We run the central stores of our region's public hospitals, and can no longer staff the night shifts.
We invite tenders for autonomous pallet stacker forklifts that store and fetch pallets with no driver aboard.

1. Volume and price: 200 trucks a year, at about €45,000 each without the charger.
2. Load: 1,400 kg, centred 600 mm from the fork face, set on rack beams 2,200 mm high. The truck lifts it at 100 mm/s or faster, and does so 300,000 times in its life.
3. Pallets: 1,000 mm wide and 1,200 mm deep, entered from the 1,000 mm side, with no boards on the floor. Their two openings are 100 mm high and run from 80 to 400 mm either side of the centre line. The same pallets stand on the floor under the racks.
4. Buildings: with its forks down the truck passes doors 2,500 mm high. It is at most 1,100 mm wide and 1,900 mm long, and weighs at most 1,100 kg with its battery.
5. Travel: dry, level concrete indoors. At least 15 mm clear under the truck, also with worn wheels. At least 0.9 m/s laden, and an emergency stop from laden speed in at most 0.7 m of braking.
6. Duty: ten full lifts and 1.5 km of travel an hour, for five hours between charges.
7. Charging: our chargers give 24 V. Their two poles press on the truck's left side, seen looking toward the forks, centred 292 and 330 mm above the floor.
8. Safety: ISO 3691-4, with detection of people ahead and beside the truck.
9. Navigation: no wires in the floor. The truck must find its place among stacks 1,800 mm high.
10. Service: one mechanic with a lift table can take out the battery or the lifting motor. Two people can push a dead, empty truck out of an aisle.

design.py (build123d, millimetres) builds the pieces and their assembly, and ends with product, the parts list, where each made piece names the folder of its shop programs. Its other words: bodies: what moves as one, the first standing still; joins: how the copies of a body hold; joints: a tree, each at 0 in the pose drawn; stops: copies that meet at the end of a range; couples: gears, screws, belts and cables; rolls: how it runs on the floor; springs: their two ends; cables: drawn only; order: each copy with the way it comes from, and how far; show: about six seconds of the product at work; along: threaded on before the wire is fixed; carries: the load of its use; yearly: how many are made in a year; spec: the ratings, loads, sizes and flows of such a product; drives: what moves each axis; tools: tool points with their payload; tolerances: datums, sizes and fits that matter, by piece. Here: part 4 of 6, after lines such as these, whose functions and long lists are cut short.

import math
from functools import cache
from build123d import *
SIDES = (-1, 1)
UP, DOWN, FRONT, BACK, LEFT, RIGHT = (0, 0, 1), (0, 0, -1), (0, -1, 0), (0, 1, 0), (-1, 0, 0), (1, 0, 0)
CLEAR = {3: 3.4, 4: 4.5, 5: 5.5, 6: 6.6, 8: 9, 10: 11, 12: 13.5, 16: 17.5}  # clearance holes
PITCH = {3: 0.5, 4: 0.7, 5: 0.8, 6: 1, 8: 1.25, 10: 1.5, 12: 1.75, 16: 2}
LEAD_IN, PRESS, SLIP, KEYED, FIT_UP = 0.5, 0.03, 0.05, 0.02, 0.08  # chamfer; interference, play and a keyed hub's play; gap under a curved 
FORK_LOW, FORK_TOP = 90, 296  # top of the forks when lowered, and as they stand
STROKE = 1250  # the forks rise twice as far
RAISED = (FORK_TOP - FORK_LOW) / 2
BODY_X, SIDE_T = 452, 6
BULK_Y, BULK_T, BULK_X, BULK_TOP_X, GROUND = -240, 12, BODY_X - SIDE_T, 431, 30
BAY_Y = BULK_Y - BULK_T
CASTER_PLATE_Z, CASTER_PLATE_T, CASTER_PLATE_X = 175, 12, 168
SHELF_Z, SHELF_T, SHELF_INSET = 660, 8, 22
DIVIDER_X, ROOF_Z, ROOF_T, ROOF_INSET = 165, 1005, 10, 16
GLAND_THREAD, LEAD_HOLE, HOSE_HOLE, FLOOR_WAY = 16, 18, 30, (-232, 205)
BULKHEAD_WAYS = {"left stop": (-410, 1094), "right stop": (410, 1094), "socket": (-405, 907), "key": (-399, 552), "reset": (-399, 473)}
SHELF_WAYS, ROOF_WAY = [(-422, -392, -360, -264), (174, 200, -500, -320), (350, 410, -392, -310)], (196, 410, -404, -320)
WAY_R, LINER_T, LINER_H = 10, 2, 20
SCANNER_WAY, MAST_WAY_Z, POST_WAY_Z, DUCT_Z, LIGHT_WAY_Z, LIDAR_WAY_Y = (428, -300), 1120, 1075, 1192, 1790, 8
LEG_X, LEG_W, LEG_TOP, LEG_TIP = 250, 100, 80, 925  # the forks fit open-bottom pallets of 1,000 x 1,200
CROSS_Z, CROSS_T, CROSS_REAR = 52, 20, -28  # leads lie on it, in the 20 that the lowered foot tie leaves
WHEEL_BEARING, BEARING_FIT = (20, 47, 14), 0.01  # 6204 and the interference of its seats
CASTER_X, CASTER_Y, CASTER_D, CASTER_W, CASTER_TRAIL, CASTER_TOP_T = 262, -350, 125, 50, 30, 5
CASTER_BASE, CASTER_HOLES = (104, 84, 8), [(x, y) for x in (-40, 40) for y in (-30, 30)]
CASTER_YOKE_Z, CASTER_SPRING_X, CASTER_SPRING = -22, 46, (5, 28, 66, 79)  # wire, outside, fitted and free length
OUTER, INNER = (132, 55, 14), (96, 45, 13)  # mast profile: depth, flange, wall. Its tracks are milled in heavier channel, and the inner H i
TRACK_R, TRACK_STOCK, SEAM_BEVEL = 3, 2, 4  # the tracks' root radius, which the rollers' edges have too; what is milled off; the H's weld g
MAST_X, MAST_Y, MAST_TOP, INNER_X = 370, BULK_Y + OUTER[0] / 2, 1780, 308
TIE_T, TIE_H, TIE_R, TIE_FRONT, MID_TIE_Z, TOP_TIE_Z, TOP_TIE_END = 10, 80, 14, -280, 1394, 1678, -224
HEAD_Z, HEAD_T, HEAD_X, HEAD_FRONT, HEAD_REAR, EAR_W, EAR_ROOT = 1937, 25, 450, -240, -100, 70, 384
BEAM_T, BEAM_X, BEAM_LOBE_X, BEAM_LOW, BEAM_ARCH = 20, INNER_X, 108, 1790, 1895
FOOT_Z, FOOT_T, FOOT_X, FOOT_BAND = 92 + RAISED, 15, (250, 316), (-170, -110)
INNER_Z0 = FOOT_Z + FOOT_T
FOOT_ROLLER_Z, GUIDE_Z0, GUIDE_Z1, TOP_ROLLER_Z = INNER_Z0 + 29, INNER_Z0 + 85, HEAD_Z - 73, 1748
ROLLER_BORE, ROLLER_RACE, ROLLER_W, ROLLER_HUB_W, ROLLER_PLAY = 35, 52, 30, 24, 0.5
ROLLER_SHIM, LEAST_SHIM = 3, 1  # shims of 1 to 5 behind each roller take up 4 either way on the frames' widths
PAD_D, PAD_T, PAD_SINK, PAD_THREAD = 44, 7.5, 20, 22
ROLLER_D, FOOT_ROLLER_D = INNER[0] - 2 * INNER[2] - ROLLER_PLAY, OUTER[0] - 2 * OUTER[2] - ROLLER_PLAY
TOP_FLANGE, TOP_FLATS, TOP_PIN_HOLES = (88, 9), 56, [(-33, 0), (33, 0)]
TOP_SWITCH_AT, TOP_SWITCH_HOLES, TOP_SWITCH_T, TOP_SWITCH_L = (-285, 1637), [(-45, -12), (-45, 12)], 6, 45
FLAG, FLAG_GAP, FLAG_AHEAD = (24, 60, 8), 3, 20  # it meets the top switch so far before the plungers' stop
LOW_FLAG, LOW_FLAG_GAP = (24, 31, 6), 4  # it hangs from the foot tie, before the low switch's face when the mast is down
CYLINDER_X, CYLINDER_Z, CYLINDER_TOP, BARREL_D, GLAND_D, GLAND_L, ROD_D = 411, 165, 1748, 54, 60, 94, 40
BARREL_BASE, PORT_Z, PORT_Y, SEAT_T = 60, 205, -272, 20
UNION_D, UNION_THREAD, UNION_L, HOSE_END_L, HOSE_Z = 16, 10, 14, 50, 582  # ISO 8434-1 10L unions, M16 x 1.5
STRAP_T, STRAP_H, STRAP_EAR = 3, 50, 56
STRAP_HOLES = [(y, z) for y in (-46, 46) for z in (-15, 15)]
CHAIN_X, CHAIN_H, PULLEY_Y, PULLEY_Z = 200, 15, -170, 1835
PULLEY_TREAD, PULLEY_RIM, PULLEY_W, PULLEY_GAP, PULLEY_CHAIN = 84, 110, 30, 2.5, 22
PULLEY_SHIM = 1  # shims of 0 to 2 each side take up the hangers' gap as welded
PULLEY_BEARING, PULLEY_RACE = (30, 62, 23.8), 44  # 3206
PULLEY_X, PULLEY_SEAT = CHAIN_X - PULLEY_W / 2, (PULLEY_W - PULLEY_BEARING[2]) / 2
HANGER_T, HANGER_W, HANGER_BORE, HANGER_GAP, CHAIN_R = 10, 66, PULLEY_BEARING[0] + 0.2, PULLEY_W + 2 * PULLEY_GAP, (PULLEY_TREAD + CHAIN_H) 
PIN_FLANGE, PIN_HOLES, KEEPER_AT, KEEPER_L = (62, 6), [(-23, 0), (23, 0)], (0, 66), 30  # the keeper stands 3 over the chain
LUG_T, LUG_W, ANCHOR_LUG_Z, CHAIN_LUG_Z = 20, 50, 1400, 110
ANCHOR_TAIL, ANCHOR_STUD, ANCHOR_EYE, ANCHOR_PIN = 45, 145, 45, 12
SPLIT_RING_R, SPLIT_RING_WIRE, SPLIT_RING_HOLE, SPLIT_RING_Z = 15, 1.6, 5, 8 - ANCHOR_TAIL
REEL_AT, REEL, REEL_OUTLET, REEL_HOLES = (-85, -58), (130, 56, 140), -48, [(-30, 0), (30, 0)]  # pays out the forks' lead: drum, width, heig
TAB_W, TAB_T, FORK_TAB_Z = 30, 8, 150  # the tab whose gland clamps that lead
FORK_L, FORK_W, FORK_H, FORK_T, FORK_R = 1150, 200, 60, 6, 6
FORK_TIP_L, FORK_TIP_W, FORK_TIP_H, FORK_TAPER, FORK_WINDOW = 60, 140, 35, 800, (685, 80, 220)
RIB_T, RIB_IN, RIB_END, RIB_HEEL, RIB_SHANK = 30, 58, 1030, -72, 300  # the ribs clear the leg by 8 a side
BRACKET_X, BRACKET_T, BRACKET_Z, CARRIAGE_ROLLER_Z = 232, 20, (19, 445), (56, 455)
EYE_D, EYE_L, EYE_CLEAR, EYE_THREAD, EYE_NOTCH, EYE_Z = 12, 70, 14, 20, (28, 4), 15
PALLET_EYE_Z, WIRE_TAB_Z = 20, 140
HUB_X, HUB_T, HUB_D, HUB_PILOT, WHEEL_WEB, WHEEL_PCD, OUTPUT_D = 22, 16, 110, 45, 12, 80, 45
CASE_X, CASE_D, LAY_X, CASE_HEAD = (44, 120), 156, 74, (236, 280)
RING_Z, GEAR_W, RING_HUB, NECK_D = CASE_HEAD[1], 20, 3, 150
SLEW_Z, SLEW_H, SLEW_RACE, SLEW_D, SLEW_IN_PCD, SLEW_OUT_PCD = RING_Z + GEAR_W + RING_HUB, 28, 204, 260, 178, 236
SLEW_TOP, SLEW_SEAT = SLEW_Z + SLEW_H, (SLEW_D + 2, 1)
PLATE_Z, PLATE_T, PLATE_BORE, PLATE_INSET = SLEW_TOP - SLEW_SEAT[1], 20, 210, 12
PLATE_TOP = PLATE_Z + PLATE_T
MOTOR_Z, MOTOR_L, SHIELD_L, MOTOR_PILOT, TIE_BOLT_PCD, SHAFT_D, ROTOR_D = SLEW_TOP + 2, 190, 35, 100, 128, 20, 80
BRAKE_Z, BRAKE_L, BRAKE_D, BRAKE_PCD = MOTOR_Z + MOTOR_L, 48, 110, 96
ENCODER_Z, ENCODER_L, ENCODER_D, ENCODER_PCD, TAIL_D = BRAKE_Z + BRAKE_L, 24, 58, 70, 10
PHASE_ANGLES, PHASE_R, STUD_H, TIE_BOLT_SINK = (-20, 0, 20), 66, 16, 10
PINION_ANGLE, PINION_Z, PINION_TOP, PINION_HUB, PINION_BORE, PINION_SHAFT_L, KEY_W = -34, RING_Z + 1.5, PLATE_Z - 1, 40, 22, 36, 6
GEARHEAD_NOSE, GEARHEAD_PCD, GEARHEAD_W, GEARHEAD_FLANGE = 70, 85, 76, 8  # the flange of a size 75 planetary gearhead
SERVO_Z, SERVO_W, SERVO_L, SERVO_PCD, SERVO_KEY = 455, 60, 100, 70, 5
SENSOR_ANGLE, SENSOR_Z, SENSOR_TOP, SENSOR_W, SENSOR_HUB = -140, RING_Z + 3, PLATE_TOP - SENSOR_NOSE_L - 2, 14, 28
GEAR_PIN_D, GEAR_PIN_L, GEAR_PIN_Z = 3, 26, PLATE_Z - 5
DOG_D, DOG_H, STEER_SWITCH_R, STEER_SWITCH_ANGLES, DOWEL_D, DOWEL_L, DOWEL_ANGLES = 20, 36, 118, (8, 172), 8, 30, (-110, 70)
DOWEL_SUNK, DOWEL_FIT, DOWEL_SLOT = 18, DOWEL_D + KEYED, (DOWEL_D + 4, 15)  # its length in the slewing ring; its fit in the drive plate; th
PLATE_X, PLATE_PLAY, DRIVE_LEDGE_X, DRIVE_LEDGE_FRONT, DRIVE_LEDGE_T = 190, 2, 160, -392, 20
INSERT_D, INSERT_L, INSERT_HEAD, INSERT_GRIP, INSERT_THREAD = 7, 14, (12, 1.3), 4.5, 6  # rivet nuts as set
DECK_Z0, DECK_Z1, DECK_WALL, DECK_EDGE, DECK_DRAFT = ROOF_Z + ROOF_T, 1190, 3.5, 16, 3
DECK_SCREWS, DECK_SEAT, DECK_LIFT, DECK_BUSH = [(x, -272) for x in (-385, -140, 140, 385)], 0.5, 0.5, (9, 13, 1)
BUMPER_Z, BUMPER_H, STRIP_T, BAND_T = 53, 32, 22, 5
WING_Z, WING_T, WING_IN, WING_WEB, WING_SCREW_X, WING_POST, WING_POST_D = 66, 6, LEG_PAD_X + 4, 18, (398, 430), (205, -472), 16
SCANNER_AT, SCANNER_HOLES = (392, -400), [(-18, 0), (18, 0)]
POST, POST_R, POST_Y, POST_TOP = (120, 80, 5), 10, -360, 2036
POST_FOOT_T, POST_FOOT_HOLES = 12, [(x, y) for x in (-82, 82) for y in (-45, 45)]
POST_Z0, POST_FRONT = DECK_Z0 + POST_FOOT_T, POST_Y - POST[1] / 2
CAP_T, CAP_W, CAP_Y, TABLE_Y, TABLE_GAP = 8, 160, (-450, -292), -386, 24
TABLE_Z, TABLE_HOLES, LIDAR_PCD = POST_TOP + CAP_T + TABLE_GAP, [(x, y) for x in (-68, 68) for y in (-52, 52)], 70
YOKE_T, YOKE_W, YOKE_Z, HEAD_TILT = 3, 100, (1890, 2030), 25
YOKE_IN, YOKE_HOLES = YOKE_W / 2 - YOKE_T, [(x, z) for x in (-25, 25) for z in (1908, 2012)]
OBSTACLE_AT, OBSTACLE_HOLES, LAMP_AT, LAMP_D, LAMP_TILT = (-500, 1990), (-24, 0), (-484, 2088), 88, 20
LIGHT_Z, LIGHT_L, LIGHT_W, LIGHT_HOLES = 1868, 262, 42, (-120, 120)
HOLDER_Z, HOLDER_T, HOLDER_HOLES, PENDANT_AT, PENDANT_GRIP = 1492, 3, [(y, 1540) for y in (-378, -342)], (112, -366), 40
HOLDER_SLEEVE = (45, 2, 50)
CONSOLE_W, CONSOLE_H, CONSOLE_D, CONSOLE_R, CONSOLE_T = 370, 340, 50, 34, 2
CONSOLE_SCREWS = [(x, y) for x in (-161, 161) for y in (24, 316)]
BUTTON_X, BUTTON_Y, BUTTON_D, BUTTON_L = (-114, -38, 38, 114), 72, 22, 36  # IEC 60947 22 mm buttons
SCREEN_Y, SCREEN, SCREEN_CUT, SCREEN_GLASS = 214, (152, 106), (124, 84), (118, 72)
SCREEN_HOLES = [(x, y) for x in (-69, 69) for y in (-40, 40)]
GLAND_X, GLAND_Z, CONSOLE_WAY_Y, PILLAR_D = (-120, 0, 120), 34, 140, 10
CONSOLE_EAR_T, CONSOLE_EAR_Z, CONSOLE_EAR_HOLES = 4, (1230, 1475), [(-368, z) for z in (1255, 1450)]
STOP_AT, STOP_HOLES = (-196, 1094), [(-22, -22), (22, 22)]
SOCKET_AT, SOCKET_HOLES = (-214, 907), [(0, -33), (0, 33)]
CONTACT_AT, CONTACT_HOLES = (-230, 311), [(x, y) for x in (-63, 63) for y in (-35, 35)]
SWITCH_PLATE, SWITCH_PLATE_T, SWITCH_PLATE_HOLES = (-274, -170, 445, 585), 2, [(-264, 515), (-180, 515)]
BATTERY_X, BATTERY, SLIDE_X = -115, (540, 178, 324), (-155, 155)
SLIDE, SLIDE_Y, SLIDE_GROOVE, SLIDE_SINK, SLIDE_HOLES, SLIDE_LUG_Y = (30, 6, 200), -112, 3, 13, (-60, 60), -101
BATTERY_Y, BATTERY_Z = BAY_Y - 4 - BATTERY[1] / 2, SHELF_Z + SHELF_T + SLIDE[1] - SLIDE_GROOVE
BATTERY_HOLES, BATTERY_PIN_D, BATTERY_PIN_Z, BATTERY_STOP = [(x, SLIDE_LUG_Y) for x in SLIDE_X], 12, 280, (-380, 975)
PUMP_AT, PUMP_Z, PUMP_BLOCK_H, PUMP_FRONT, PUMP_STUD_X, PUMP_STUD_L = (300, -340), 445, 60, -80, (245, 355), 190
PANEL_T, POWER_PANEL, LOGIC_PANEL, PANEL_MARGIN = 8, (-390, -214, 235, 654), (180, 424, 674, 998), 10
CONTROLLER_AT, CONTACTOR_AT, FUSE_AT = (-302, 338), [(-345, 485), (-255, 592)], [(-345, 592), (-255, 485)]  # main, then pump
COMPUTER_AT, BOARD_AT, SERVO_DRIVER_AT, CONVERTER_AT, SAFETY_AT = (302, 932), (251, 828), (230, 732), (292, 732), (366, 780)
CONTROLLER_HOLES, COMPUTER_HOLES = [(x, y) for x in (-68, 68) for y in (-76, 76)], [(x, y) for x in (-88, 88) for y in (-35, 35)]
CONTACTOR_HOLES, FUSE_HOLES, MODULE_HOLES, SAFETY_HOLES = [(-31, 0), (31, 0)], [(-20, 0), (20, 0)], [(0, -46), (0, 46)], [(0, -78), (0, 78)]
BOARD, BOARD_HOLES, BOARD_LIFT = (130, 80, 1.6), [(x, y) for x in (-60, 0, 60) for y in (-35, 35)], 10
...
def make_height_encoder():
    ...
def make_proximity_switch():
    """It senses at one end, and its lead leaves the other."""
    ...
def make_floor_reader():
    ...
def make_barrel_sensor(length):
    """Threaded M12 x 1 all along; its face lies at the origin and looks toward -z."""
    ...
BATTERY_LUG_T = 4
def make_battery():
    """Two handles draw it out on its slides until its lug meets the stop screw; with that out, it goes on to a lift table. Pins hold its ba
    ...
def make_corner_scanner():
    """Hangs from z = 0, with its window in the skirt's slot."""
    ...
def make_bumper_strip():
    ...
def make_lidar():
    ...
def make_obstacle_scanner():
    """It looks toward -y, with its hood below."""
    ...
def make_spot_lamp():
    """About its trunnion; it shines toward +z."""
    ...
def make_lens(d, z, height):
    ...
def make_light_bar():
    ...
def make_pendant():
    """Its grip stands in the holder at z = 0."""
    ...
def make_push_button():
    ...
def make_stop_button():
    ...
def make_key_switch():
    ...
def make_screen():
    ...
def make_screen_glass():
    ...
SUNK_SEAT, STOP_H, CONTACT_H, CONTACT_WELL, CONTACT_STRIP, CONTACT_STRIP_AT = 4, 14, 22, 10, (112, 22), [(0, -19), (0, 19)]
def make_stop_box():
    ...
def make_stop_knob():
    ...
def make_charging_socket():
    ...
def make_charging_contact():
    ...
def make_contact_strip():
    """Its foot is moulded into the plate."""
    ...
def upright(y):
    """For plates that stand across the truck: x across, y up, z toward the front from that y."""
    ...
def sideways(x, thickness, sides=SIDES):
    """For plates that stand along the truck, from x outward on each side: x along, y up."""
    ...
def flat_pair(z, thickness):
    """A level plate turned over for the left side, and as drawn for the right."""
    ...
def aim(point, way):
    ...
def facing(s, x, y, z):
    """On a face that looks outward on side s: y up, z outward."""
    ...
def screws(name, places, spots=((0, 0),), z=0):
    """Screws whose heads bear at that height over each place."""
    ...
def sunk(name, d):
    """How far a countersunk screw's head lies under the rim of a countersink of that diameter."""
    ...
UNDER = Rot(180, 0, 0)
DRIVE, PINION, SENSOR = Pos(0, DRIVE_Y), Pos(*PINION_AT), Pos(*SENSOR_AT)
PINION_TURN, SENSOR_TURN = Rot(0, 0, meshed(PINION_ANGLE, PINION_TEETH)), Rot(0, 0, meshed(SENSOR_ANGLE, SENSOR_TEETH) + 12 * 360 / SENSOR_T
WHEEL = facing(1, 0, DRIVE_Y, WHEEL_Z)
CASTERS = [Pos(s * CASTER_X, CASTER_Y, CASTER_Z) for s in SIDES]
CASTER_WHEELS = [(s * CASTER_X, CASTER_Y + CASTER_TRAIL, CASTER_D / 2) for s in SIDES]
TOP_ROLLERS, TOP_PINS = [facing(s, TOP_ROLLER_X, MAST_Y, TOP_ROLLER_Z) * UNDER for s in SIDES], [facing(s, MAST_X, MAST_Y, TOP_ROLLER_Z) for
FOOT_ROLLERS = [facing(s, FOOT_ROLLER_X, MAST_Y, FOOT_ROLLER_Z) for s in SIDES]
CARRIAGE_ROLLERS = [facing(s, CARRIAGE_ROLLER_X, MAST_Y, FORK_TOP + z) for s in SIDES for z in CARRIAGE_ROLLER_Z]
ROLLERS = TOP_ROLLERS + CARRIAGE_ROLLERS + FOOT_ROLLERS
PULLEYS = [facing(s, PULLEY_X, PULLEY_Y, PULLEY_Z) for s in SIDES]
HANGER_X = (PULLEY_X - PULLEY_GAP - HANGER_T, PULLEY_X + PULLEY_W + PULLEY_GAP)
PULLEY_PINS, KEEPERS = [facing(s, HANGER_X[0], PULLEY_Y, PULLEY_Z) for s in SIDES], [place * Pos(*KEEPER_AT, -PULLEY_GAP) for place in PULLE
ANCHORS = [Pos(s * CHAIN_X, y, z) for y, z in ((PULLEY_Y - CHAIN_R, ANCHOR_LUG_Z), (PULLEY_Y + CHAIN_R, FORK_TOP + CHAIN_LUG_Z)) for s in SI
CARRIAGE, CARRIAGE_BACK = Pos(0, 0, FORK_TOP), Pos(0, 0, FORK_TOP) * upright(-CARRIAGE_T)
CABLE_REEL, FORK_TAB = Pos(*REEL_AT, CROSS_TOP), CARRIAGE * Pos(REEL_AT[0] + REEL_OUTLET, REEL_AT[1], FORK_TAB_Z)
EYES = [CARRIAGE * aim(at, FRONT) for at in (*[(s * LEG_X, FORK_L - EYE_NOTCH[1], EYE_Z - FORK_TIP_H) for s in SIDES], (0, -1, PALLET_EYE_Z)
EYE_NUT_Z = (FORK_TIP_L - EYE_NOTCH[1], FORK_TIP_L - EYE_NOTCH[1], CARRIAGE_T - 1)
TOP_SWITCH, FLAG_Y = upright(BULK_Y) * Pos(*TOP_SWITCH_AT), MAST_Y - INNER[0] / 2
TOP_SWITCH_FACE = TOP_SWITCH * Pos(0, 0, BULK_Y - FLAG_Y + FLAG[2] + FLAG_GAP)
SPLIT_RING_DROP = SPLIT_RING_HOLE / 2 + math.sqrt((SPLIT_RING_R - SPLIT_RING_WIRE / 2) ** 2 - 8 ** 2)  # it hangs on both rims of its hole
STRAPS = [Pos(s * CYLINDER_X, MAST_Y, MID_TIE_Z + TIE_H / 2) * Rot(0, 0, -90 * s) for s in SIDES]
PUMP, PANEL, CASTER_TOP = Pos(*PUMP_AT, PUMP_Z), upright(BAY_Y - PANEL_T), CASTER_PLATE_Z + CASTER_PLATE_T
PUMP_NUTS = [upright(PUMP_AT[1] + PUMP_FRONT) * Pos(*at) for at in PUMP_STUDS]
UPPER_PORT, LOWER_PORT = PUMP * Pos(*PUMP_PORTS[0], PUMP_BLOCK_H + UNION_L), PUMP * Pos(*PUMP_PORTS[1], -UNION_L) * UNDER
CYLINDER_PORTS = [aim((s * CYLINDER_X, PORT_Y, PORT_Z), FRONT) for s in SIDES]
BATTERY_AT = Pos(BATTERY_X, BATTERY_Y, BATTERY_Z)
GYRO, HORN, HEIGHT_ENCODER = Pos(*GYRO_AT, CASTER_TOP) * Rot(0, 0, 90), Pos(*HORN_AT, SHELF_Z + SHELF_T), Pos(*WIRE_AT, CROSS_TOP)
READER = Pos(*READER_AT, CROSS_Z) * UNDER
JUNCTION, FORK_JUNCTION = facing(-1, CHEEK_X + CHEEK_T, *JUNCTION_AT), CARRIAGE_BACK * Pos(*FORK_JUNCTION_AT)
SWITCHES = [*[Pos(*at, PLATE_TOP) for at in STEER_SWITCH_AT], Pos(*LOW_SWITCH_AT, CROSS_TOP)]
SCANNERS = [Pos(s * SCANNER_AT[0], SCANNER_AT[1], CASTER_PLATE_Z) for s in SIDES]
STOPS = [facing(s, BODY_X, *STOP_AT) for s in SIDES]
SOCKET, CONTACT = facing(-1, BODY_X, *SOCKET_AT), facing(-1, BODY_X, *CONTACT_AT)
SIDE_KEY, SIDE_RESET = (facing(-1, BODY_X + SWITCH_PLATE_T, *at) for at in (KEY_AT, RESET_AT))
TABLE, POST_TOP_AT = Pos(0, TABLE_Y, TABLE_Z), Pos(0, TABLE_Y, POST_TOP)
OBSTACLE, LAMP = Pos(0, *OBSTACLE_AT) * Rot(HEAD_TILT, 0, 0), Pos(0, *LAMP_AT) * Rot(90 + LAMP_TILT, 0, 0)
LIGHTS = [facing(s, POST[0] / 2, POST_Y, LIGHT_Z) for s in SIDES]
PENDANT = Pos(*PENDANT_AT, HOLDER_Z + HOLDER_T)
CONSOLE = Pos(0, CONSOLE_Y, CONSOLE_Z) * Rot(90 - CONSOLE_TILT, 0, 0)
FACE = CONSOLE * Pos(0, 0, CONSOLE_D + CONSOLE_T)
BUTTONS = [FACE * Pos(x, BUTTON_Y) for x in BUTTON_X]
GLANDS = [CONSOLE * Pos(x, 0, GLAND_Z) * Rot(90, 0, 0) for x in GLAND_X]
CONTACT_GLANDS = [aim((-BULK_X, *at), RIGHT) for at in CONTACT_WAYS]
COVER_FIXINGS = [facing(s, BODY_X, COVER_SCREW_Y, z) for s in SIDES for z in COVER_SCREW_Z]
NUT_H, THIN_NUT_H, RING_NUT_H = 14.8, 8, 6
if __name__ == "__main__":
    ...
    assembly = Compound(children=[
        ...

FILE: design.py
        *[place * Pos(*at, CASTER_SEAT) * make_sleeve(SPRING_BORE, CASTER_SPRING[1], 0, CASTER_SPRING[2]) for place in CASTERS for at in CASTER_SPRINGS],  # Caster spring
        *[aim(at, RIGHT) * make_caster_wheel() for at in CASTER_WHEELS],  # Caster wheel
        *screws("Caster screw", [place * UNDER for place in CASTERS], CASTER_HOLES, CASTER_TOP_T),  # Caster screw

        Pos(0, 0, PLATE_Z) * make_drive_plate(),  # Drive plate-1
        *screws("Drive plate screw", [Location()], PLATE_SCREWS, PLATE_TOP + DRIVE_LEDGE_T),  # Drive plate screw
        DRIVE * make_gearbox(),  # Gearbox-1
        WHEEL * make_gearbox_output(),  # Gearbox output-1
        DRIVE * Pos(LAY_X, 0) * make_lay_shaft(),  # Lay shaft-1
        DRIVE * make_gearbox_input(),  # Gearbox input-1
        *[WHEEL * Pos(0, 0, x) * make_sleeve(OUTPUT_D + SLIP, OUTPUT_BEARING[0], 0, OUTPUT_BEARING[1]) for x in OUTPUT_BEARING_X],  # Output bearing
        WHEEL * Pos(0, 0, CASE_X[0]) * make_sleeve(OUTPUT_D, SEAL[0], 0, SEAL[1]),  # Output seal-1
        WHEEL * make_wheel_rim(),  # Wheel rim-1
        WHEEL * make_wheel_tyre(),  # Wheel tyre-1
        *screws("Wheel screw", [WHEEL * Pos(0, 0, HUB_X - WHEEL_WEB) * UNDER], WHEEL_HOLES),  # Wheel screw
        DRIVE * Pos(0, 0, RING_Z) * make_steering_ring(),  # Steering ring-1
        DRIVE * Pos(0, 0, SLEW_Z) * make_slewing_inner_ring(),  # Slewing inner ring-1
        DRIVE * Pos(0, 0, SLEW_Z) * make_slewing_outer_ring(),  # Slewing outer ring-1
        *screws("Ring screw", [DRIVE], RING_HOLES, SLEW_TOP),  # Ring screw
        *screws("Slewing screw", [DRIVE], SLEW_HOLES, PLATE_TOP),  # Slewing screw
        *[DRIVE * Pos(*at, SLEW_TOP - DOWEL_SUNK) * make_dowel() for at in DOWELS],  # Dowel
        DRIVE * Pos(*DOG_AT, SLEW_TOP) * make_steer_dog(),  # Steer dog-1
        DRIVE * make_motor_flange(),  # Motor flange-1
        DRIVE * make_motor_stator(),  # Motor stator-1
        DRIVE * make_motor_tail(),  # Motor tail-1
        DRIVE * make_motor_rotor(),  # Motor rotor-1
        *[DRIVE * Pos(0, 0, z) * make_sleeve(SHAFT_D + SLIP, WHEEL_BEARING[1], 0, WHEEL_BEARING[2]) for z in (MOTOR_Z + 4, BRAKE_Z - 18)],  # Motor bearing
        *screws("Motor bolt", [DRIVE], TIE_BOLTS, BRAKE_Z - TIE_BOLT_SINK),  # Motor bolt
        DRIVE * Pos(0, 0, BRAKE_Z) * make_brake(),  # Brake-1
        DRIVE * Pos(0, 0, BRAKE_Z) * make_brake_disc(),  # Brake disc-1
        *screws("Brake screw", [DRIVE], BRAKE_HOLES, ENCODER_Z),  # Brake screw
        DRIVE * Pos(0, 0, ENCODER_Z) * make_motor_encoder(),  # Motor encoder-1
        *screws("Encoder screw", [DRIVE], ENCODER_HOLES, ENCODER_Z + FLANGE_T),  # Encoder screw
        PINION * make_gearhead(),  # Gearhead-1
        PINION * PINION_TURN * make_gearhead_output(),  # Gearhead output-1
        PINION * make_gearhead_input(),  # Gearhead input-1
        *screws("Gearhead screw", [PINION], GEARHEAD_HOLES, PLATE_TOP + GEARHEAD_FLANGE),  # Gearhead screw
        PINION * PINION_TURN * Pos(0, 0, PINION_Z) * make_steering_pinion(),  # Steering pinion-1
        PINION * Pos(0, 0, PINION_Z) * make_sleeve(CLEAR[8], 28, -3, 0),  # Pinion washer-1
        *screws("Pinion screw", [PINION * Pos(0, 0, PINION_Z) * UNDER], z=3),  # Pinion screw
        PINION * Pos(0, 0, SERVO_Z) * make_servo(),  # Servo-1
        PINION * Pos(0, 0, SERVO_Z) * make_servo_rotor(),  # Servo rotor-1
        *screws("Servo screw", [PINION], SERVO_HOLES, SERVO_Z + GEARHEAD_FLANGE),  # Servo screw
        SENSOR * make_angle_encoder(),  # Angle encoder-1
        SENSOR * SENSOR_TURN * make_angle_shaft(),  # Angle shaft-1
        *screws("Angle encoder screw", [SENSOR * Pos(*at, PLATE_Z) * UNDER for at in SENSOR_HOLES]),  # Angle encoder screw
        SENSOR * SENSOR_TURN * Pos(0, 0, SENSOR_Z) * make_sensor_gear(),  # Sensor gear-1
        SENSOR * SENSOR_TURN * aim((-GEAR_PIN_L / 2, 0, GEAR_PIN_Z), RIGHT) * make_sleeve(1.8, GEAR_PIN_D, 0, GEAR_PIN_L),  # Gear pin-1
        *[place * make_proximity_switch() for place in SWITCHES],  # Proximity switch
        *screws("Switch screw", SWITCHES, SWITCH_HOLES, SWITCH[2]),  # Switch screw

        *[Pos(s * INNER_X, MAST_Y, INNER_Z0) * Rot(0, 0, 90 * s) * make_inner_upright() for s in SIDES],  # Inner upright
        *[Pos(s * INNER_X, MAST_Y, GUIDE_Z0) * Rot(0, 0, -90 * s) * make_guide_channel() for s in SIDES],  # Guide channel
        Pos(0, 0, HEAD_Z) * make_head_plate(),  # Head plate-1
        upright(MAST_Y + INNER[0] / 2 + BEAM_T) * make_head_beam(),  # Head beam-1
        Pos(0, 0, FOOT_Z) * make_foot_tie(),  # Foot tie-1
        *screws("Foot screw", [Pos(*at, FOOT_Z) * UNDER for at in FOOT_SCREWS]),  # Foot screw
        *[Pos(*at, FOOT_Z) * make_dowel() for at in FOOT_DOWELS],  # Dowel
        upright(FLAG_Y) * Pos(TOP_SWITCH_AT[0], TOP_SWITCH_AT[1] + FLAG_AHEAD - FLAG[1] / 2 - STROKE + RAISED) * make_top_flag(),  # Top flag-1
        facing(1, LOW_SWITCH_AT[0] + SWITCH[0] / 2 + LOW_FLAG_GAP, FOOT_BAND[1], INNER_Z0) * make_low_flag(),  # Low flag-1
        *[facing(s, INNER_X, MAST_Y, FOOT_ROLLER_Z) * make_foot_stub() for s in SIDES],  # Foot stub
        *[Pos(0, PULLEY_Y, PULLEY_Z) * sideways(x, HANGER_T, [s])[0] * make_pulley_hanger() for s in SIDES for x in HANGER_X],  # Pulley hanger
        *[place * make_race(ROLLER_BORE, ROLLER_RACE, ROLLER_HUB_W, False) for place in FOOT_ROLLERS],  # Foot roller hub
        *[place * make_race(FOOT_ROLLER_D, ROLLER_RACE, ROLLER_HUB_W, True, ROLLER_W - ROLLER_HUB_W, TRACK_R) for place in FOOT_ROLLERS],  # Foot roller
        *[place * make_race(ROLLER_BORE, ROLLER_RACE, ROLLER_HUB_W, False) for place in TOP_ROLLERS + CARRIAGE_ROLLERS],  # Roller hub
        *[place * make_race(ROLLER_D, ROLLER_RACE, ROLLER_HUB_W, True, ROLLER_W - ROLLER_HUB_W, TRACK_R) for place in TOP_ROLLERS + CARRIAGE_ROLLERS],  # Roller
        *[place * make_sleeve(ROLLER_BORE + 0.2, 45, -ROLLER_SHIM, 0) for place in ROLLERS],  # Roller shim
        *[place * Pos(0, 0, ROLLER_HUB_W) * make_thrust_pad() for place in ROLLERS],  # Thrust pad
        *screws("Pad screw", ROLLERS, z=ROLLER_HUB_W + PAD_T - sunk("Pad screw", PAD_SINK)),  # Pad screw
        *[place * UNDER * make_top_roller_pin() for place in TOP_PINS],  # Top roller pin
        *screws("Top pin screw", TOP_PINS, TOP_PIN_HOLES, TOP_FLANGE[1]),  # Top pin screw
        TOP_SWITCH * make_top_switch_bracket(),  # Top switch bracket-1
        *screws("Top switch screw", [TOP_SWITCH], TOP_SWITCH_HOLES, TOP_SWITCH_T),  # Top switch screw
        TOP_SWITCH_FACE * make_barrel_sensor(TOP_SWITCH_L),  # Top switch-1
        *[Pos(s * CYLINDER_X, MAST_Y, CYLINDER_Z) * make_cylinder_barrel() for s in SIDES],  # Cylinder barrel
        *[Pos(s * CYLINDER_X, MAST_Y, CYLINDER_Z + ROD_FOOT) * make_cylinder_rod() for s in SIDES],  # Cylinder rod
        *screws("Cylinder screw", [Pos(0, MAST_Y, CYLINDER_Z - SEAT_T) * UNDER, Pos(0, MAST_Y, HEAD_Z + HEAD_T)], [(s * CYLINDER_X, 0) for s in SIDES]),  # Cylinder screw
        *[place * make_cylinder_strap() for place in STRAPS],  # Cylinder strap
        *screws("Strap screw", [facing(s, MAST_X + TIE_T, MAST_Y, MID_TIE_Z + TIE_H / 2) for s in SIDES], STRAP_HOLES, STRAP_T),  # Strap screw
        *[place * make_pulley() for place in PULLEYS],  # Pulley
        *[place * Pos(0, 0, PULLEY_SEAT) * make_race(PULLEY_BEARING[0], PULLEY_RACE, PULLEY_BEARING[2], False) for place in PULLEYS],  # Pulley bearing inner ring
        *[place * Pos(0, 0, PULLEY_SEAT) * make_race(PULLEY_BEARING[1], PULLEY_RACE, PULLEY_BEARING[2], True) for place in PULLEYS],  # Pulley bearing outer ring
        *[place * Pos(0, 0, z) * make_pulley_spacer() for place in PULLEYS for z in (PULLEY_SEAT - SPACER_L, PULLEY_SEAT + PULLEY_BEARING[2])],  # Pulley spacer
        *[place * Pos(0, 0, z) * make_sleeve(SPACER_BORE, 42, 0, PULLEY_SHIM) for place in PULLEYS for z in (PULLEY_SEAT - SPACER_L - PULLEY_SHIM, PULLEY_W - PULLEY_SEAT + SPACER_L)],  # Pulley shim
        *[place * make_pulley_pin() for place in PULLEY_PINS],  # Pulley pin
        *screws("Pulley pin screw", [place * UNDER for place in PULLEY_PINS], PIN_HOLES, PIN_FLANGE[1]),  # Pulley pin screw
        *[place * make_chain_keeper() for place in KEEPERS],  # Chain keeper
        *screws("Keeper screw", [place * UNDER for place in KEEPERS], z=HANGER_T),  # Keeper screw
        *[place * make_chain_anchor() for place in ANCHORS],  # Chain anchor
        *[place * Pos(0, 0, -NUT_H) * make_nut(16, 24, NUT_H) for place in ANCHORS],  # Anchor nut
        *[place * Pos(0, 0, z) * make_nut(16, 24, THIN_NUT_H) for z in (LUG_T, -NUT_H - THIN_NUT_H) for place in ANCHORS],  # Anchor lock nut
        *[place * Pos(0, 0, SPLIT_RING_Z - SPLIT_RING_DROP) * Rot(90, 0, 0) * make_split_ring() for place in ANCHORS],  # Split ring

        CARRIAGE * upright(0) * make_carriage_plate(),  # Carriage plate-1
        *[CARRIAGE * Pos(s * LEG_X, 0) * make_fork() for s in SIDES],  # Fork
        *[CARRIAGE * Pos(s * LEG_X, FORK_L - FORK_TIP_L, -FORK_TIP_H) * make_fork_tip() for s in SIDES],  # Fork tip
        *[CARRIAGE * Plane.YZ.offset(s * LEG_X - RIB_IN - RIB_T).location * make_fork_rib() for s in SIDES],  # Fork rib
        *[CARRIAGE * Plane.YZ.offset(s * LEG_X + RIB_IN).location * make_mirrored_fork_rib() for s in SIDES],  # Mirrored fork rib
        *[CARRIAGE * place * make_roller_bracket() for place in sideways(BRACKET_X, BRACKET_T)],  # Roller bracket
        *[facing(s, BRACKET_X + BRACKET_T, MAST_Y, FORK_TOP + z) * make_carriage_stub() for s in SIDES for z in CARRIAGE_ROLLER_Z],  # Carriage stub
        *[place * side * make_chain_lug() for place, side in zip(ANCHORS[2:], flat_pair(0, LUG_T))],  # Chain lug
        FORK_TAB * make_fork_lead_tab(),  # Fork lead tab-1
        CARRIAGE * Pos(*WIRE_AT, WIRE_TAB_Z) * make_wire_tab(),  # Wire tab-1
        *[place * make_barrel_sensor(EYE_L) for place in EYES],  # Photo eye
        *[place * Pos(0, 0, z) * make_nut(EYE_D, 18, 6) for place, z in (*zip(EYES, EYE_NUT_Z), (TOP_SWITCH, TOP_SWITCH_T))],  # Sensor nut
        FORK_JUNCTION * unit((50, 60, JUNCTION_H), FOOT_HOLES, MODULE_PLUGS),  # Fork junction box-1

        PUMP * make_valve_block(),  # Valve block-1
        PUMP * make_oil_tank(),  # Oil tank-1
        PUMP * Pos(0, 0, PUMP_BLOCK_H) * make_pump_motor(),  # Pump motor-1
        PUMP * Pos(*VALVES_AT[0], PUMP_BLOCK_H) * make_cartridge_valve(),  # Lowering valve-1
        PUMP * Pos(*VALVES_AT[1], PUMP_BLOCK_H) * make_cartridge_valve(),  # Holding valve-1
        PUMP * Pos(*PRESSURE_AT, PUMP_BLOCK_H) * make_pressure_sensor(),  # Pressure sensor-1
        UPPER_PORT * make_hose_elbow(),  # Hose elbow-1
        *[place * make_hose_end() for place in (*CYLINDER_PORTS, LOWER_PORT)],  # Hose end
        *screws("Pump motor screw", [PUMP], PUMP_MOTOR_HOLES, PUMP_BLOCK_H + PUMP_FLANGE_T),  # Pump motor screw
        *screws("Tank screw", [PUMP * Pos(*at, -TANK_T) * UNDER for at in TANK_HOLES]),  # Tank screw
        *[aim((x, BULK_Y - 2, z), BACK) * make_pump_stud() for x, z in PUMP_STUDS],  # Pump stud
        *[place * make_sleeve(10.5, 20, 0, 2) for place in PUMP_NUTS],  # Pump washer
        *[place * Pos(0, 0, 2) * make_nut(10, 16, 8.4) for place in PUMP_NUTS],  # Pump nut
        *[BATTERY_AT * Pos(x, SLIDE_Y, SLIDE_GROOVE - SLIDE[1] / 2) * Rot(-90, 0, 0) * make_battery_slide() for x in SLIDE_X],  # Battery slide
        *screws("Slide screw", [Location()], SLIDE_SCREWS, BATTERY_Z + SLIDE_GROOVE - sunk("Slide screw", SLIDE_SINK)),  # Slide screw
        BATTERY_AT * make_battery(),  # Battery-1
        *screws("Battery screw", [BATTERY_AT], BATTERY_HOLES, SLIDE_GROOVE + BATTERY_LUG_T),  # Battery screw
        *screws("Battery stop screw", [facing(1, DIVIDER_X + SHELF_T, *BATTERY_STOP)]),  # Battery stop screw
        upright(BAY_Y) * make_power_panel(),  # Power panel-1
        upright(BAY_Y) * make_logic_panel(),  # Logic panel-1
        *screws("Panel screw", [PANEL], [*panel_corners(POWER_PANEL), *panel_corners(LOGIC_PANEL)]),  # Panel screw
        PANEL * Pos(*CONTROLLER_AT) * unit((122, 166, POST_H - POST_W / 2), CONTROLLER_HOLES, CONTROLLER_PLUGS.values(), CONTROLLER_POSTS.values()),  # Traction controller-1
        *[PANEL * Pos(*at) * unit((48, 80, POST_H - POST_W / 2), CONTACTOR_HOLES, [(0, 0)], TWO_POSTS) for at in CONTACTOR_AT],  # Contactor
        PANEL * Pos(*FUSE_AT[0]) * unit((26, 80, POST_H - POST_W / 2), FUSE_HOLES, (), TWO_POSTS),  # Main fuse-1
        PANEL * Pos(*FUSE_AT[1]) * unit((26, 80, POST_H - POST_W / 2), FUSE_HOLES, (), [*TWO_POSTS, (0, 0)]),  # Branch fuses-1
        PANEL * Pos(*COMPUTER_AT) * make_computer(),  # Computer-1
        PANEL * Pos(*SERVO_DRIVER_AT) * make_servo_driver(),  # Servo driver-1
        PANEL * Pos(*CONVERTER_AT) * unit((56, 78, MODULE_H), MODULE_HOLES, MODULE_PLUGS),  # Converter-1
        PANEL * Pos(*SAFETY_AT) * unit((80, 140, SAFETY_H), SAFETY_HOLES, SAFETY_PLUGS.values()),  # Safety controller-1
        *screws("Unit screw", [PANEL], [*POWER_UNIT_HOLES, *LOGIC_UNIT_HOLES], FLANGE_T),  # Unit screw
        *[PANEL * Pos(*at) * make_board_spacer() for at in around(BOARD_AT, BOARD_HOLES)],  # Board spacer
        PANEL * Pos(*BOARD_AT, BOARD_LIFT) * make_interface_board(),  # Interface board-1
        *screws("Board screw", [PANEL * Pos(*BOARD_AT)], BOARD_HOLES, BOARD_LIFT + BOARD[2]),  # Board screw
        GYRO * unit((50, 44, 30), FOOT_HOLES, [(0, 0)]),  # Gyroscope-1
        HORN * make_horn(),  # Horn-1

        HEIGHT_ENCODER * make_height_encoder(),  # Height encoder-1
        CABLE_REEL * make_cable_reel(),  # Cable reel-1
        *screws("Reel screw", [CABLE_REEL * UNDER], REEL_HOLES, CROSS_T),  # Reel screw
        *screws("Sensor screw", [GYRO, HORN, HEIGHT_ENCODER, FORK_JUNCTION], FOOT_HOLES, FLANGE_T),  # Sensor screw
        JUNCTION * unit((50, 150, JUNCTION_H), JUNCTION_HOLES, JUNCTION_PLUGS),  # Junction box-1
        *screws("Junction screw", [JUNCTION], JUNCTION_HOLES, FLANGE_T),  # Junction screw
        READER * make_floor_reader(),  # Floor reader-1
        *screws("Reader screw", [READER], READER_HOLES, 16),  # Reader screw
        *[place * make_corner_scanner() for place in SCANNERS],  # Corner scanner
        *screws("Scanner screw", SCANNERS, SCANNER_HOLES, CASTER_PLATE_T),  # Scanner screw

        Pos(0, 0, BUMPER_Z) * make_bumper_band(),  # Bumper band-1
        *[place * make_bumper_wing() for place in flat_pair(WING_Z, WING_T)],  # Bumper wing
        Pos(0, 0, BUMPER_Z) * make_bumper_strip(),  # Bumper strip-1
        *screws("Bumper screw", [Pos(s * x, y, WING_Z) * UNDER for s in SIDES for x, y in WING_SCREWS]),  # Bumper screw
        *[place * make_stop_box() for place in STOPS],  # Stop box
        *[place * make_stop_knob() for place in STOPS],  # Stop knob
        SOCKET * make_charging_socket(),  # Charging socket-1
        CONTACT * make_charging_contact(),  # Charging contact-1
        *[CONTACT * Pos(*at) * make_contact_strip() for at in CONTACT_STRIP_AT],  # Contact strip
        *screws("Fitting screw", STOPS, STOP_HOLES, SUNK_SEAT),  # Fitting screw
        *screws("Fitting screw", [SOCKET], SOCKET_HOLES, SUNK_SEAT),  # Fitting screw
        *screws("Fitting screw", [CONTACT], CONTACT_HOLES, SUNK_SEAT),  # Fitting screw
        sideways(BODY_X, SWITCH_PLATE_T)[0] * make_switch_plate(),  # Switch plate-1
        *screws("Switch plate screw", [facing(-1, BODY_X, *at) for at in SWITCH_PLATE_HOLES], z=SWITCH_PLATE_T),  # Switch plate screw
        SIDE_RESET * make_push_button(),  # Reset button-1
        *[place * Rot(0, 0, 30) * make_key_switch() for place in (SIDE_KEY, BUTTONS[3])],  # Key switch
        *[place * Pos(0, 0, -wall - RING_NUT_H) * Rot(0, 0, 30) * make_nut(BUTTON_D, 27, RING_NUT_H) for places, wall in (((SIDE_KEY, SIDE_RESET), SWITCH_PLATE_T), (BUTTONS, CONSOLE_T)) for place in places],  # Button nut

        Pos(0, POST_Y, POST_Z0) * make_post(),  # Post-1
        Pos(0, POST_Y, DECK_Z0) * make_post_foot(),  # Post foot-1
        POST_TOP_AT * make_post_cap(),  # Post cap-1
        *screws("Post screw", [Pos(0, POST_Y)], POST_FOOT_HOLES, POST_Z0),  # Post screw
        *[POST_TOP_AT * Pos(*at, CAP_T) * make_sleeve(CLEAR[6], 14, 0, TABLE_GAP) for at in TABLE_HOLES],  # Table spacer
        TABLE * make_lidar_table(),  # Lidar table-1
        *screws("Table screw", [TABLE], TABLE_HOLES, CAP_T),  # Table screw
        TABLE * Pos(0, 0, CAP_T) * make_lidar(),  # Lidar-1
        *screws("Lidar screw", [TABLE * Pos(*at) * UNDER for at in LIDAR_HOLES]),  # Lidar screw
        upright(POST_FRONT) * make_yoke_back(),  # Yoke back-1
        *[place * make_yoke_cheek() for place in sideways(YOKE_IN, YOKE_T)],  # Yoke cheek
        *screws("Post fitting screw", [upright(POST_FRONT)], YOKE_HOLES, YOKE_T),  # Post fitting screw
        *screws("Post fitting screw", [facing(1, POST[0] / 2, 0, 0)], HOLDER_HOLES, HOLDER_T),  # Post fitting screw
        *screws("Post fitting screw", [facing(s, POST[0] / 2, *at) for s in SIDES for at in CONSOLE_EAR_HOLES], z=CONSOLE_EAR_T),  # Post fitting screw
        OBSTACLE * make_obstacle_scanner(),  # Obstacle scanner-1
        LAMP * make_spot_lamp(),  # Spot lamp-1
        LAMP * make_lens(LAMP_D - 4, 70, 10),  # Lamp lens-1
        *screws("Head screw", [facing(s, YOKE_W / 2, *at) for s in SIDES for at in (*OBSTACLE_SCREWS, LAMP_AT)]),  # Head screw
        *[place * make_light_bar() for place in LIGHTS],  # Light bar
        *screws("Light screw", LIGHTS, [(0, y) for y in LIGHT_HOLES], 10),  # Light screw
        Location() * make_pendant_holder(),  # Pendant holder-1
        Pos(*PENDANT_AT, HOLDER_Z - HOLDER_SLEEVE[2]) * make_holder_sleeve(),  # Holder sleeve-1
        PENDANT * make_pendant(),  # Pendant-1
        CONSOLE * make_console_back(),  # Console back-1
        CONSOLE * Pos(0, 0, CONSOLE_T) * make_console_wall(),  # Console wall-1
        *[CONSOLE * Pos(*at, CONSOLE_T) * make_console_pillar() for at in CONSOLE_SCREWS],  # Console pillar
        *[place * make_console_ear() for place in sideways(POST[0] / 2, CONSOLE_EAR_T)],  # Console ear
        CONSOLE * Pos(0, 0, CONSOLE_D) * make_console_face(),  # Console face-1
        *screws("Face screw", [FACE], CONSOLE_SCREWS),  # Face screw
        FACE * Pos(0, SCREEN_Y) * make_screen(),  # Screen-1
        FACE * Pos(0, SCREEN_Y) * make_screen_glass(),  # Screen glass-1
        *screws("Screen screw", [FACE * Pos(0, SCREEN_Y) * UNDER], SCREEN_HOLES, CONSOLE_T),  # Screen screw
        BUTTONS[0] * make_stop_button(),  # Stop button-1
        BUTTONS[1] * make_push_button(),  # Red button-1
        BUTTONS[2] * make_push_button(),  # Green button-1
        *[place * make_gland() for place in (*GLANDS, upright(BAY_Y) * Pos(0, MAST_WAY_Z), FORK_TAB * Pos(0, 0, TAB_T), *CONTACT_GLANDS)],  # Gland
        *[place * make_gland_plug() for place in GLANDS[:2]],  # Gland plug
        *[place * Pos(0, 0, -CONSOLE_T - 5) * make_nut(16, 22, 5) for place in GLANDS],  # Gland nut
        *[aim((x, BULK_Y, z), BACK) * grommet(LEAD_HOLE, BULK_T) for x, z in BULKHEAD_WAYS.values()],  # Lead grommet
        *[Pos(s * SCANNER_WAY[0], SCANNER_WAY[1], CASTER_TOP) * grommet(LEAD_HOLE, CASTER_PLATE_T) for s in SIDES],  # Lead grommet
        *[aim((x, BULK_Y, z), BACK) * grommet(HOSE_HOLE, BULK_T) for x, z in (*[(s * CYLINDER_X, PORT_Z) for s in SIDES], FLOOR_WAY)],  # Hose grommet
        *[aim((0, POST_Y + s * POST[1] / 2, z), (0, s, 0)) * grommet(WAY_D, POST[2]) for s, z in ((-1, CONSOLE_WAY_Z), (-1, YOKE_WAY_Z), (1, POST_WAY_Z))],  # Post grommet
        CONSOLE * Pos(0, CONSOLE_WAY_Y, CONSOLE_T) * grommet(WAY_D, CONSOLE_T),  # Console grommet-1
        Pos(0, 0, SHELF_Z + SHELF_T / 2) * make_way_liner(SHELF_WAYS[0]),  # Left way liner-1
        Pos(0, 0, SHELF_Z + SHELF_T / 2) * make_way_liner(SHELF_WAYS[1]),  # Middle way liner-1
        Pos(0, 0, SHELF_Z + SHELF_T / 2) * make_way_liner(SHELF_WAYS[2]),  # Right way liner-1

        Location() * make_deck(),  # Deck-1
        *[Pos(*at, DECK_Z1 - DECK_SEAT) * make_bush(CLEAR[6], *DECK_BUSH, DECK_WALL - DECK_SEAT) for at in DECK_SCREWS],  # Deck bush
        *screws("Deck screw", [Location()], DECK_SCREWS, DECK_Z1 - DECK_SEAT + DECK_BUSH[2]),  # Deck screw
        upright(0) * make_cover(),  # Cover-1
        *[place * Pos(0, 0, -SIDE_T) * make_rivet_nut() for place in COVER_FIXINGS],  # Cover insert
        *screws("Cover screw", COVER_FIXINGS),  # Cover screw
    ])


# ---------------------------------------------------------------- product

def copies(piece, *numbers):
    return [f"{piece}-{k}" for k in numbers or (1,)]


def each(piece, count):
    return copies(piece, *range(1, count + 1))


def ones(*pieces):
    return [f"{piece}-1" for piece in pieces]


def made(material, finish, *pieces):
    return {piece: {"folder": piece.lower().replace(" ", "_"), "material": material, "finish": finish} for piece in pieces}


def bought(name, finish, grams=None, **more):
    return {"bought": name, "finish": finish, **({"grams": grams} if grams else {}), **more}


def tapped(spots, d, depth, way=DOWN, pitch=None, male=False):
    return [{"male": male, "d": d, "pitch": pitch or PITCH[d], "from": list(p), "to": list(Vector(*p) + Vector(way) * depth)} for p in spots]


S235, S355, GREY, BLACK, ZINC = "mild steel S235", "structural steel S355", "#3c3f43 paint", "#17181b paint", "zinc steel"
GEARBOX, MOTOR = "helical-bevel drive gearbox 28:1, 350 N m", "AC traction motor 24 V 1.5 kW 3000 rpm with thermistor"
GEARHEAD, SERVO = "planetary gearbox 35:1, size 75, 110 N m, 4 kN radial", "servo motor 24 V 400 W 1.27 N m with encoder"
POWER_UNIT = "hydraulic power unit 24 V 3 kW with series motor, 14 L/min empty and 9 laden, relief at 160 bar, 4 L tank"
CYLINDER = "hydraulic plunger cylinder 40 x 1250, 200 bar, with burst valve"
CASTER = "sprung swivel castor 125 x 50, polyurethane, 500 kg, stops 5.5 mm up and down"  # two springs of 65 N/mm give 1 kN at the wheel as it stands, 0.8 kN 5.5 further down and 1.3 kN 5.5 further up
DRIVE_WHEEL = "drive wheel 230 x 75, polyurethane"
BRAKE, SLEWING = "spring-applied disc brake 24 V 25 W, 10 N m, with release screws", "four-point slewing bearing 150 x 260 x 28, sealed"
ANGLE_ENCODER = "absolute multi-turn encoder 58 mm 24 V, CANopen Safety, with cross-drilled shaft"
ROLLER, FOOT_ROLLER, PULLEY_RINGS = "mast roller bearing 35 x 69.5 x 30, sealed", "mast roller bearing 35 x 103.5 x 30, sealed", "double-row ball bearing 3206 2RS"
SIDE_STOP, CONTACT_PLATE = "emergency stop switch 24 V, 2 NC, in a flat box", "charging contact plate 24 V 100 A"
LAMP_UNIT, SCREEN_UNIT = "red LED spot lamp 24 V 6 W", "touch screen 5 inch 24 V 4 W"
HOSE_UNION, UNION_NUT = "hose end DN6 with swivel nut M16 x 1.5", tapped([(0, 0, -UNION_THREAD)], UNION_D, UNION_THREAD, UP, pitch=1.5)
VALVE_THREADS = tapped([(0, 0, 0)], VALVE_THREAD, VALVE_THREAD, pitch=1.5, male=True)
LINERS = ("Left way liner", "Middle way liner", "Right way liner")
BARREL_THREAD = tapped([(0, 0, 0)], BUTTON_D, 14, pitch=1, male=True)

PIECES = {
    **made(S355, GREY, "Bulkhead", "Left side plate", "Right side plate", "Caster plate", "Cheek", "Drive plate", "Drive ledge", "Shelf", "Divider", "Roof", "Deck ledge",
           "Left leg", "Right leg", "Cross plate", "Cylinder seat"),
    **made(S235, GREY, "Skirt", "Wheel well", "Bumper post", "Switch plate"),
    **made(S355, BLACK, "Outer upright", "Anchor lug", "Anchor gusset", "Anchor block", "Top switch bracket",
           "Inner upright", "Guide channel", "Head plate", "Head beam", "Foot tie", "Foot stub", "Pulley hanger", "Top flag", "Low flag"),
    **made(S235, BLACK, "Caster guard", "Slot end", "Mid tie", "Top tie", "Cable duct", "Cylinder strap", "Bumper band", "Bumper wing", "Post", "Post foot", "Post cap", "Lidar table",
           "Yoke back", "Yoke cheek", "Pendant holder", "Holder sleeve", "Console pillar", "Console ear"),
    **made("steel DC01", "#26272b paint", "Console back", "Console wall", "Console face"),
    **made(S355, "#474c55 paint", "Carriage plate", "Fork", "Fork tip", "Fork rib", "Mirrored fork rib", "Roller bracket", "Carriage stub", "Chain lug", "Fork lead tab", "Wire tab"),
    **made(S355, ZINC, "Rocker plate"), **made("galvanised steel DX51D", ZINC, "Caster shim"),
    **made("steel C45", "blackened steel", "Rocker pin", "Rocker hub", "Wheel axle", "Top roller pin", "Pulley", "Pulley pin", "Steering ring"),
    **made("alloy steel 42CrMo4", "blackened steel", "Steering pinion"),
    **made("free-cutting steel 11SMnPb30", ZINC, "Pulley spacer", "Steer dog"), **made("phosphor bronze", "bronze", "Thrust pad"),
    **made("acetal (POM)", "white plastic", "Sensor gear", "Battery slide"),
    **made("aluminium 6061-T6", "aluminium", "Power panel", "Logic panel"),
    **made("ABS", "#ecece8 plastic", "Cover"), **made("ABS", "#101114 plastic", "Deck"), **made("FR4", "green", "Interface board"),
    **{name: {"bought": f"{standard} M{d}x{length}"} for name, (standard, d, length) in SCREWS.items()},
    "Wheel bearing inner ring": {"bought": "BEARING 6204"}, "Wheel bearing outer ring": {"bought": "BEARING 6204"},
    "Anchor nut": {"bought": "ISO4032 M16"}, "Anchor lock nut": {"bought": "ISO4035 M16"}, "Dowel": {"bought": f"ISO2338 {DOWEL_D}x{DOWEL_L}"},
    "Pump stud": {"bought": f"ROD M10x{PUMP_STUD_L}"}, "Pump washer": {"bought": "ISO7089 M10"}, "Pump nut": {"bought": "ISO4032 M10"},
    "Sensor nut": {"bought": "ISO4035 M12x1"}, "Gear pin": bought(f"spring pin ISO 8752 {GEAR_PIN_D} x {GEAR_PIN_L}", "blackened steel", 1),
    "Rocker bush": bought("flanged bush ISO 3547 20 x 23 x 21.5, steel-backed bronze with PTFE lining", "bronze", 18),
    "Chain keeper": bought(f"hexagon spacer M6 x {KEEPER_L}, tapped through", ZINC, 14, threads=tapped([(0, 0, 0)], 6, KEEPER_L, UP)), "Split ring": bought("split ring 30 x 1.6", ZINC, 2),
    "Cover insert": bought("slotted-body rivet nut M5 for plastics, grip 0.5 to 4.5", ZINC, 3, set=True, threads=tapped([(0, 0, -INSERT_L)], 5, INSERT_THREAD, UP)),
    **{name: bought(f"self-adhesive edge strip {LINER_H} x {LINER_T}", "black rubber", 15, material="rubber EPDM") for name in LINERS},
    "Gland": {"bought": "GLAND M16"},
    "Gland nut": bought("gland lock nut M16 x 1.5", "grey plastic", 2, threads=tapped([(0, 0, 5)], 16, 5, pitch=1.5)),
    "Gland plug": bought("blanking plug 8 mm for a cable gland", "grey plastic", 1),
    "Button nut": bought("panel nut M22 x 1", "black plastic", 3, threads=tapped([(0, 0, RING_NUT_H)], BUTTON_D, RING_NUT_H, pitch=1)),
    "Shim ring": bought("shim ring DIN 988 20 x 28 x 1.5", "steel", 4), "Pinion washer": bought("washer DIN 440 9 x 28 x 3", ZINC, 13),
    "Deck bush": bought("flanged spacer bush 6.6 x 9 x 3", "blackened steel", 2),
    **{f"{name} grommet": bought(f"push-in rubber grommet for a {hole} mm hole in a {wall} mm wall", "black rubber", 4, material="rubber EPDM")
       for name, hole, wall in (("Lead", LEAD_HOLE, BULK_T), ("Hose", HOSE_HOLE, BULK_T), ("Post", WAY_D, POST[2]), ("Console", WAY_D, CONSOLE_T))},
    "Table spacer": bought("spacer sleeve 6.6 x 14 x 24", "aluminium", 8),
    "Board spacer": bought("hexagon spacer M3 x 10, male-female", "brass", 2, threads=tapped([(0, 0, 0)], 3, 6, male=True) + tapped([(0, 0, BOARD_LIFT)], 3, 7)),
    "Load wheel": bought("load wheel 80 x 60, polyurethane on a steel core, 600 kg", "#b8946a plastic", 770, inside="steel"),
    "Caster top": bought(CASTER, ZINC, 700), "Caster fork": bought(CASTER, ZINC, 1400), "Caster arm": bought(CASTER, ZINC, 550),
    "Caster spring": bought(CASTER, "blackened steel", 110), "Caster wheel": bought(CASTER, "#b8946a plastic", 1500),
    "Roller hub": bought(ROLLER, "steel", 240), "Roller": bought(ROLLER, "steel", 360),
    "Foot roller hub": bought(FOOT_ROLLER, "steel", 240), "Foot roller": bought(FOOT_ROLLER, "steel", 1440),
    "Roller shim": bought("shim rings DIN 988 35 x 45, a pack of 3 in steps of 0.5", "steel", 15), "Pulley shim": bought("shim ring DIN 988 30 x 42 x 1", "steel", 5),
    "Pulley bearing inner ring": bought(PULLEY_RINGS, "steel", 130), "Pulley bearing outer ring": bought(PULLEY_RINGS, "steel", 170),
    "Cylinder barrel": bought(CYLINDER, BLACK, 11200, threads=tapped([(0, 0, 0)], 12, 30, UP)
                              + tapped([(0, PORT_Y - MAST_Y, PORT_Z - CYLINDER_Z)], UNION_D, UNION_L, BACK, 1.5, male=True)),
    "Hose end": bought(HOSE_UNION, ZINC, 70, threads=UNION_NUT), "Hose elbow": bought(f"90 degree {HOSE_UNION}", ZINC, 100, threads=UNION_NUT),
    "Cylinder rod": bought(CYLINDER, "chrome", 15900, threads=tapped([(0, 0, HEAD_Z - CYLINDER_Z - ROD_FOOT)], 12, 30)),
    "Chain anchor": bought("leaf chain anchor M16 for BL534, forged", "brass", 420, material="alloy steel 42CrMo4", threads=tapped([(0, 0, -ANCHOR_TAIL)], 16, 110, UP, male=True)),
    "Valve block": bought(POWER_UNIT, "aluminium", 6500, threads=tapped(at_height(PUMP_MOTOR_HOLES, PUMP_BLOCK_H), 6, 15) + tapped(at_height(TANK_HOLES, 0), 5, 13, UP)
                          + tapped(at_height(VALVES_AT, PUMP_BLOCK_H), VALVE_THREAD, VALVE_THREAD + 3, pitch=1.5)
                          + tapped([(*PRESSURE_AT, PUMP_BLOCK_H)], PRESSURE_THREAD, PRESSURE_THREAD + 3, pitch=1.5)
                          + tapped([(*PUMP_PORTS[0], PUMP_BLOCK_H + UNION_L)], UNION_D, UNION_L, DOWN, 1.5, male=True)
                          + tapped([(*PUMP_PORTS[1], -UNION_L)], UNION_D, UNION_L, UP, 1.5, male=True)),
    "Oil tank": bought(POWER_UNIT, "#e4dcc0 plastic", 4600), "Pump motor": bought(POWER_UNIT, BLACK, 9500),
    "Lowering valve": bought("proportional lowering valve, cartridge, coil 24 V 20 W", "black plastic", 450, threads=VALVE_THREADS),
    "Holding valve": bought("seat valve, normally shut, cartridge, coil 24 V 20 W", "black plastic", 450, threads=VALVE_THREADS),
    "Pressure sensor": bought("pressure sensor 250 bar 24 V", "steel", 90, threads=tapped([(0, 0, 0)], PRESSURE_THREAD, PRESSURE_THREAD, pitch=1.5, male=True)),
    "Gearbox": bought(GEARBOX, "#55595e paint", 19000, threads=tapped(at_height(RING_HOLES, RING_Z), 8, 17) + tapped(at_height(TIE_BOLTS, MOTOR_Z), 8, 26)),
    "Gearbox output": bought(GEARBOX, "steel", 3100, threads=tapped(at_height(WHEEL_HOLES, HUB_X), 10, HUB_T, UP)),
    "Lay shaft": bought(GEARBOX, "steel", 1500), "Gearbox input": bought(GEARBOX, "steel", 420),
    "Output bearing": bought(GEARBOX, "steel", 340), "Output seal": bought(GEARBOX, "black rubber", 20),
    "Wheel rim": bought(DRIVE_WHEEL, "steel", 5200), "Wheel tyre": bought(DRIVE_WHEEL, "#b8946a plastic", 1500),
    "Slewing inner ring": bought(SLEWING, "steel", 3200, threads=tapped([(*DOG_AT, SLEW_H)], 8, 16)),
    "Slewing outer ring": bought(SLEWING, "steel", 4100, threads=tapped(at_height(SLEW_HOLES, SLEW_H), 8, SLEW_H)),
    "Motor flange": bought(MOTOR, "aluminium", 1100), "Motor stator": bought(MOTOR, BLACK, 10500), "Motor rotor": bought(MOTOR, "steel", 5000),
    "Motor tail": bought(MOTOR, "aluminium", 1100, threads=tapped(at_height(BRAKE_HOLES, BRAKE_Z), 5, 15)), "Motor bearing": bought(MOTOR, "steel", 106),
    "Brake": bought(BRAKE, ZINC, 2100, threads=tapped(at_height(ENCODER_HOLES, BRAKE_L), 3, 10)), "Brake disc": bought(BRAKE, "#6b5b45 plastic", 200),
    "Motor encoder": bought("two-channel hollow-shaft safety encoder 24 V, 1024 lines, with two outlets", "black plastic", 160),
    "Gearhead": bought(GEARHEAD, "aluminium", 2300, threads=tapped(at_height(SERVO_HOLES, SERVO_Z), 5, 15)),
    "Gearhead output": bought(GEARHEAD, "steel", 900, threads=tapped([(0, 0, PINION_END)], 8, 19, UP)), "Gearhead input": bought(GEARHEAD, "steel", 200),
    "Servo": bought(SERVO, BLACK, 1000), "Servo rotor": bought(SERVO, "steel", 400),
    "Angle encoder": bought(ANGLE_ENCODER, "aluminium", 300, threads=tapped(at_height(SENSOR_HOLES, PLATE_TOP), 4, 12, UP)), "Angle shaft": bought(ANGLE_ENCODER, "steel", 60),
    "Proximity switch": bought("inductive proximity switch 24 V, block type, 8 mm range", "#e0a020 plastic", 40),
    "Top switch": bought("inductive safety switch M12 24 V, 4 mm range", "steel", 30, threads=tapped([(0, 0, 0)], EYE_D, TOP_SWITCH_L, UP, pitch=1, male=True)),
    "Photo eye": bought("photoelectric sensor M12 24 V", "steel", 30, threads=tapped([(0, 0, 0)], EYE_D, EYE_L, UP, pitch=1, male=True)),
    "Cable reel": bought("spring cable reel with 3 m of 8-core lead and slip rings, 24 V", "#30343a paint", 1600, threads=tapped(at_height(REEL_HOLES, 0), 6, 14, UP)),
    "Fork junction box": bought("sensor junction box, 4 x M12", "#30343a plastic", 120), "Junction box": bought("CAN input and output box 24 V, 14 x M12, four of them wired through", "#30343a plastic", 300),
    "Battery": bought("LiFePO4 battery 24 V 180 Ah in a steel case with handles, with protection, thermistors, isolator, charging relay and fused outlets", "#2f4f7a paint", 75000),
    "Traction controller": bought("combined controller 24 V: AC traction 250 A and DC pump chopper 200 A, with precharge and two-channel safe torque off", "#24262a plastic", 1700),
    "Contactor": bought("contactor 400 A with mirror contact, coil 24 V", "#d8d8d0 plastic", 450), "Main fuse": bought("fuse 250 A in its holder", "#7a2a20 plastic", 150),
    "Branch fuses": bought("fuse holder with one inlet, a 160 A and a 40 A fuse", "#7a2a20 plastic", 180),
    "Computer": bought("navigation computer 24 V 20 W with wireless client", "aluminium", 1200),
    "Servo driver": bought("servo driver 24 V 60 A peak, CANopen, with two-channel safe torque off", "#24262a plastic", 450),
    "Converter": bought("isolated DC/DC converter 24 V to 24 V 240 W", "aluminium", 350),
    "Safety controller": bought("safety controller 24 V 6 W, PL e: 16 two-channel inputs, 8k2 edge input, speed monitor, CANopen Safety, 12 safe outputs of 2 A", "#e8c010 plastic", 750),
    "Gyroscope": bought("gyroscope and inertial unit 24 V, CANopen", "#b02820 paint", 150), "Horn": bought("sounder 24 V 5 W", "black plastic", 120),
    "Height encoder": bought("draw-wire encoder 3 m 24 V, CANopen Safety", "aluminium", 700),
    "Floor reader": bought("magnetic tape and RFID reader 24 V, CANopen", "#1c4fa0 plastic", 450),
    "Corner scanner": bought("safety laser scanner 24 V 4 W, 270 degrees, with switched fields and warning outputs", "#2b3a44 plastic", 300, threads=tapped(at_height(SCANNER_HOLES, 0), 5, 12)),
    "Bumper strip": bought("safety edge 32 x 22, switch strip with 8k2 end resistor", "#303032 rubber", 1200, material="rubber EPDM"),
    "Stop box": bought(SIDE_STOP, "#f0c418 plastic", 70), "Stop knob": bought(SIDE_STOP, "#d8281e plastic", 20),
    "Charging socket": bought("charging socket 24 V 30 A with flap", "#2a2c30 plastic", 120),
    "Charging contact": bought(CONTACT_PLATE, "#2fae48 plastic", 350), "Contact strip": bought(CONTACT_PLATE, "brass", 70),
    "Reset button": bought("push button switch 22 mm 24 V, black", "black plastic", 40, threads=BARREL_THREAD),
    "Red button": bought("lit push button switch 22 mm 24 V, red", "#a82424 plastic", 40, threads=BARREL_THREAD),
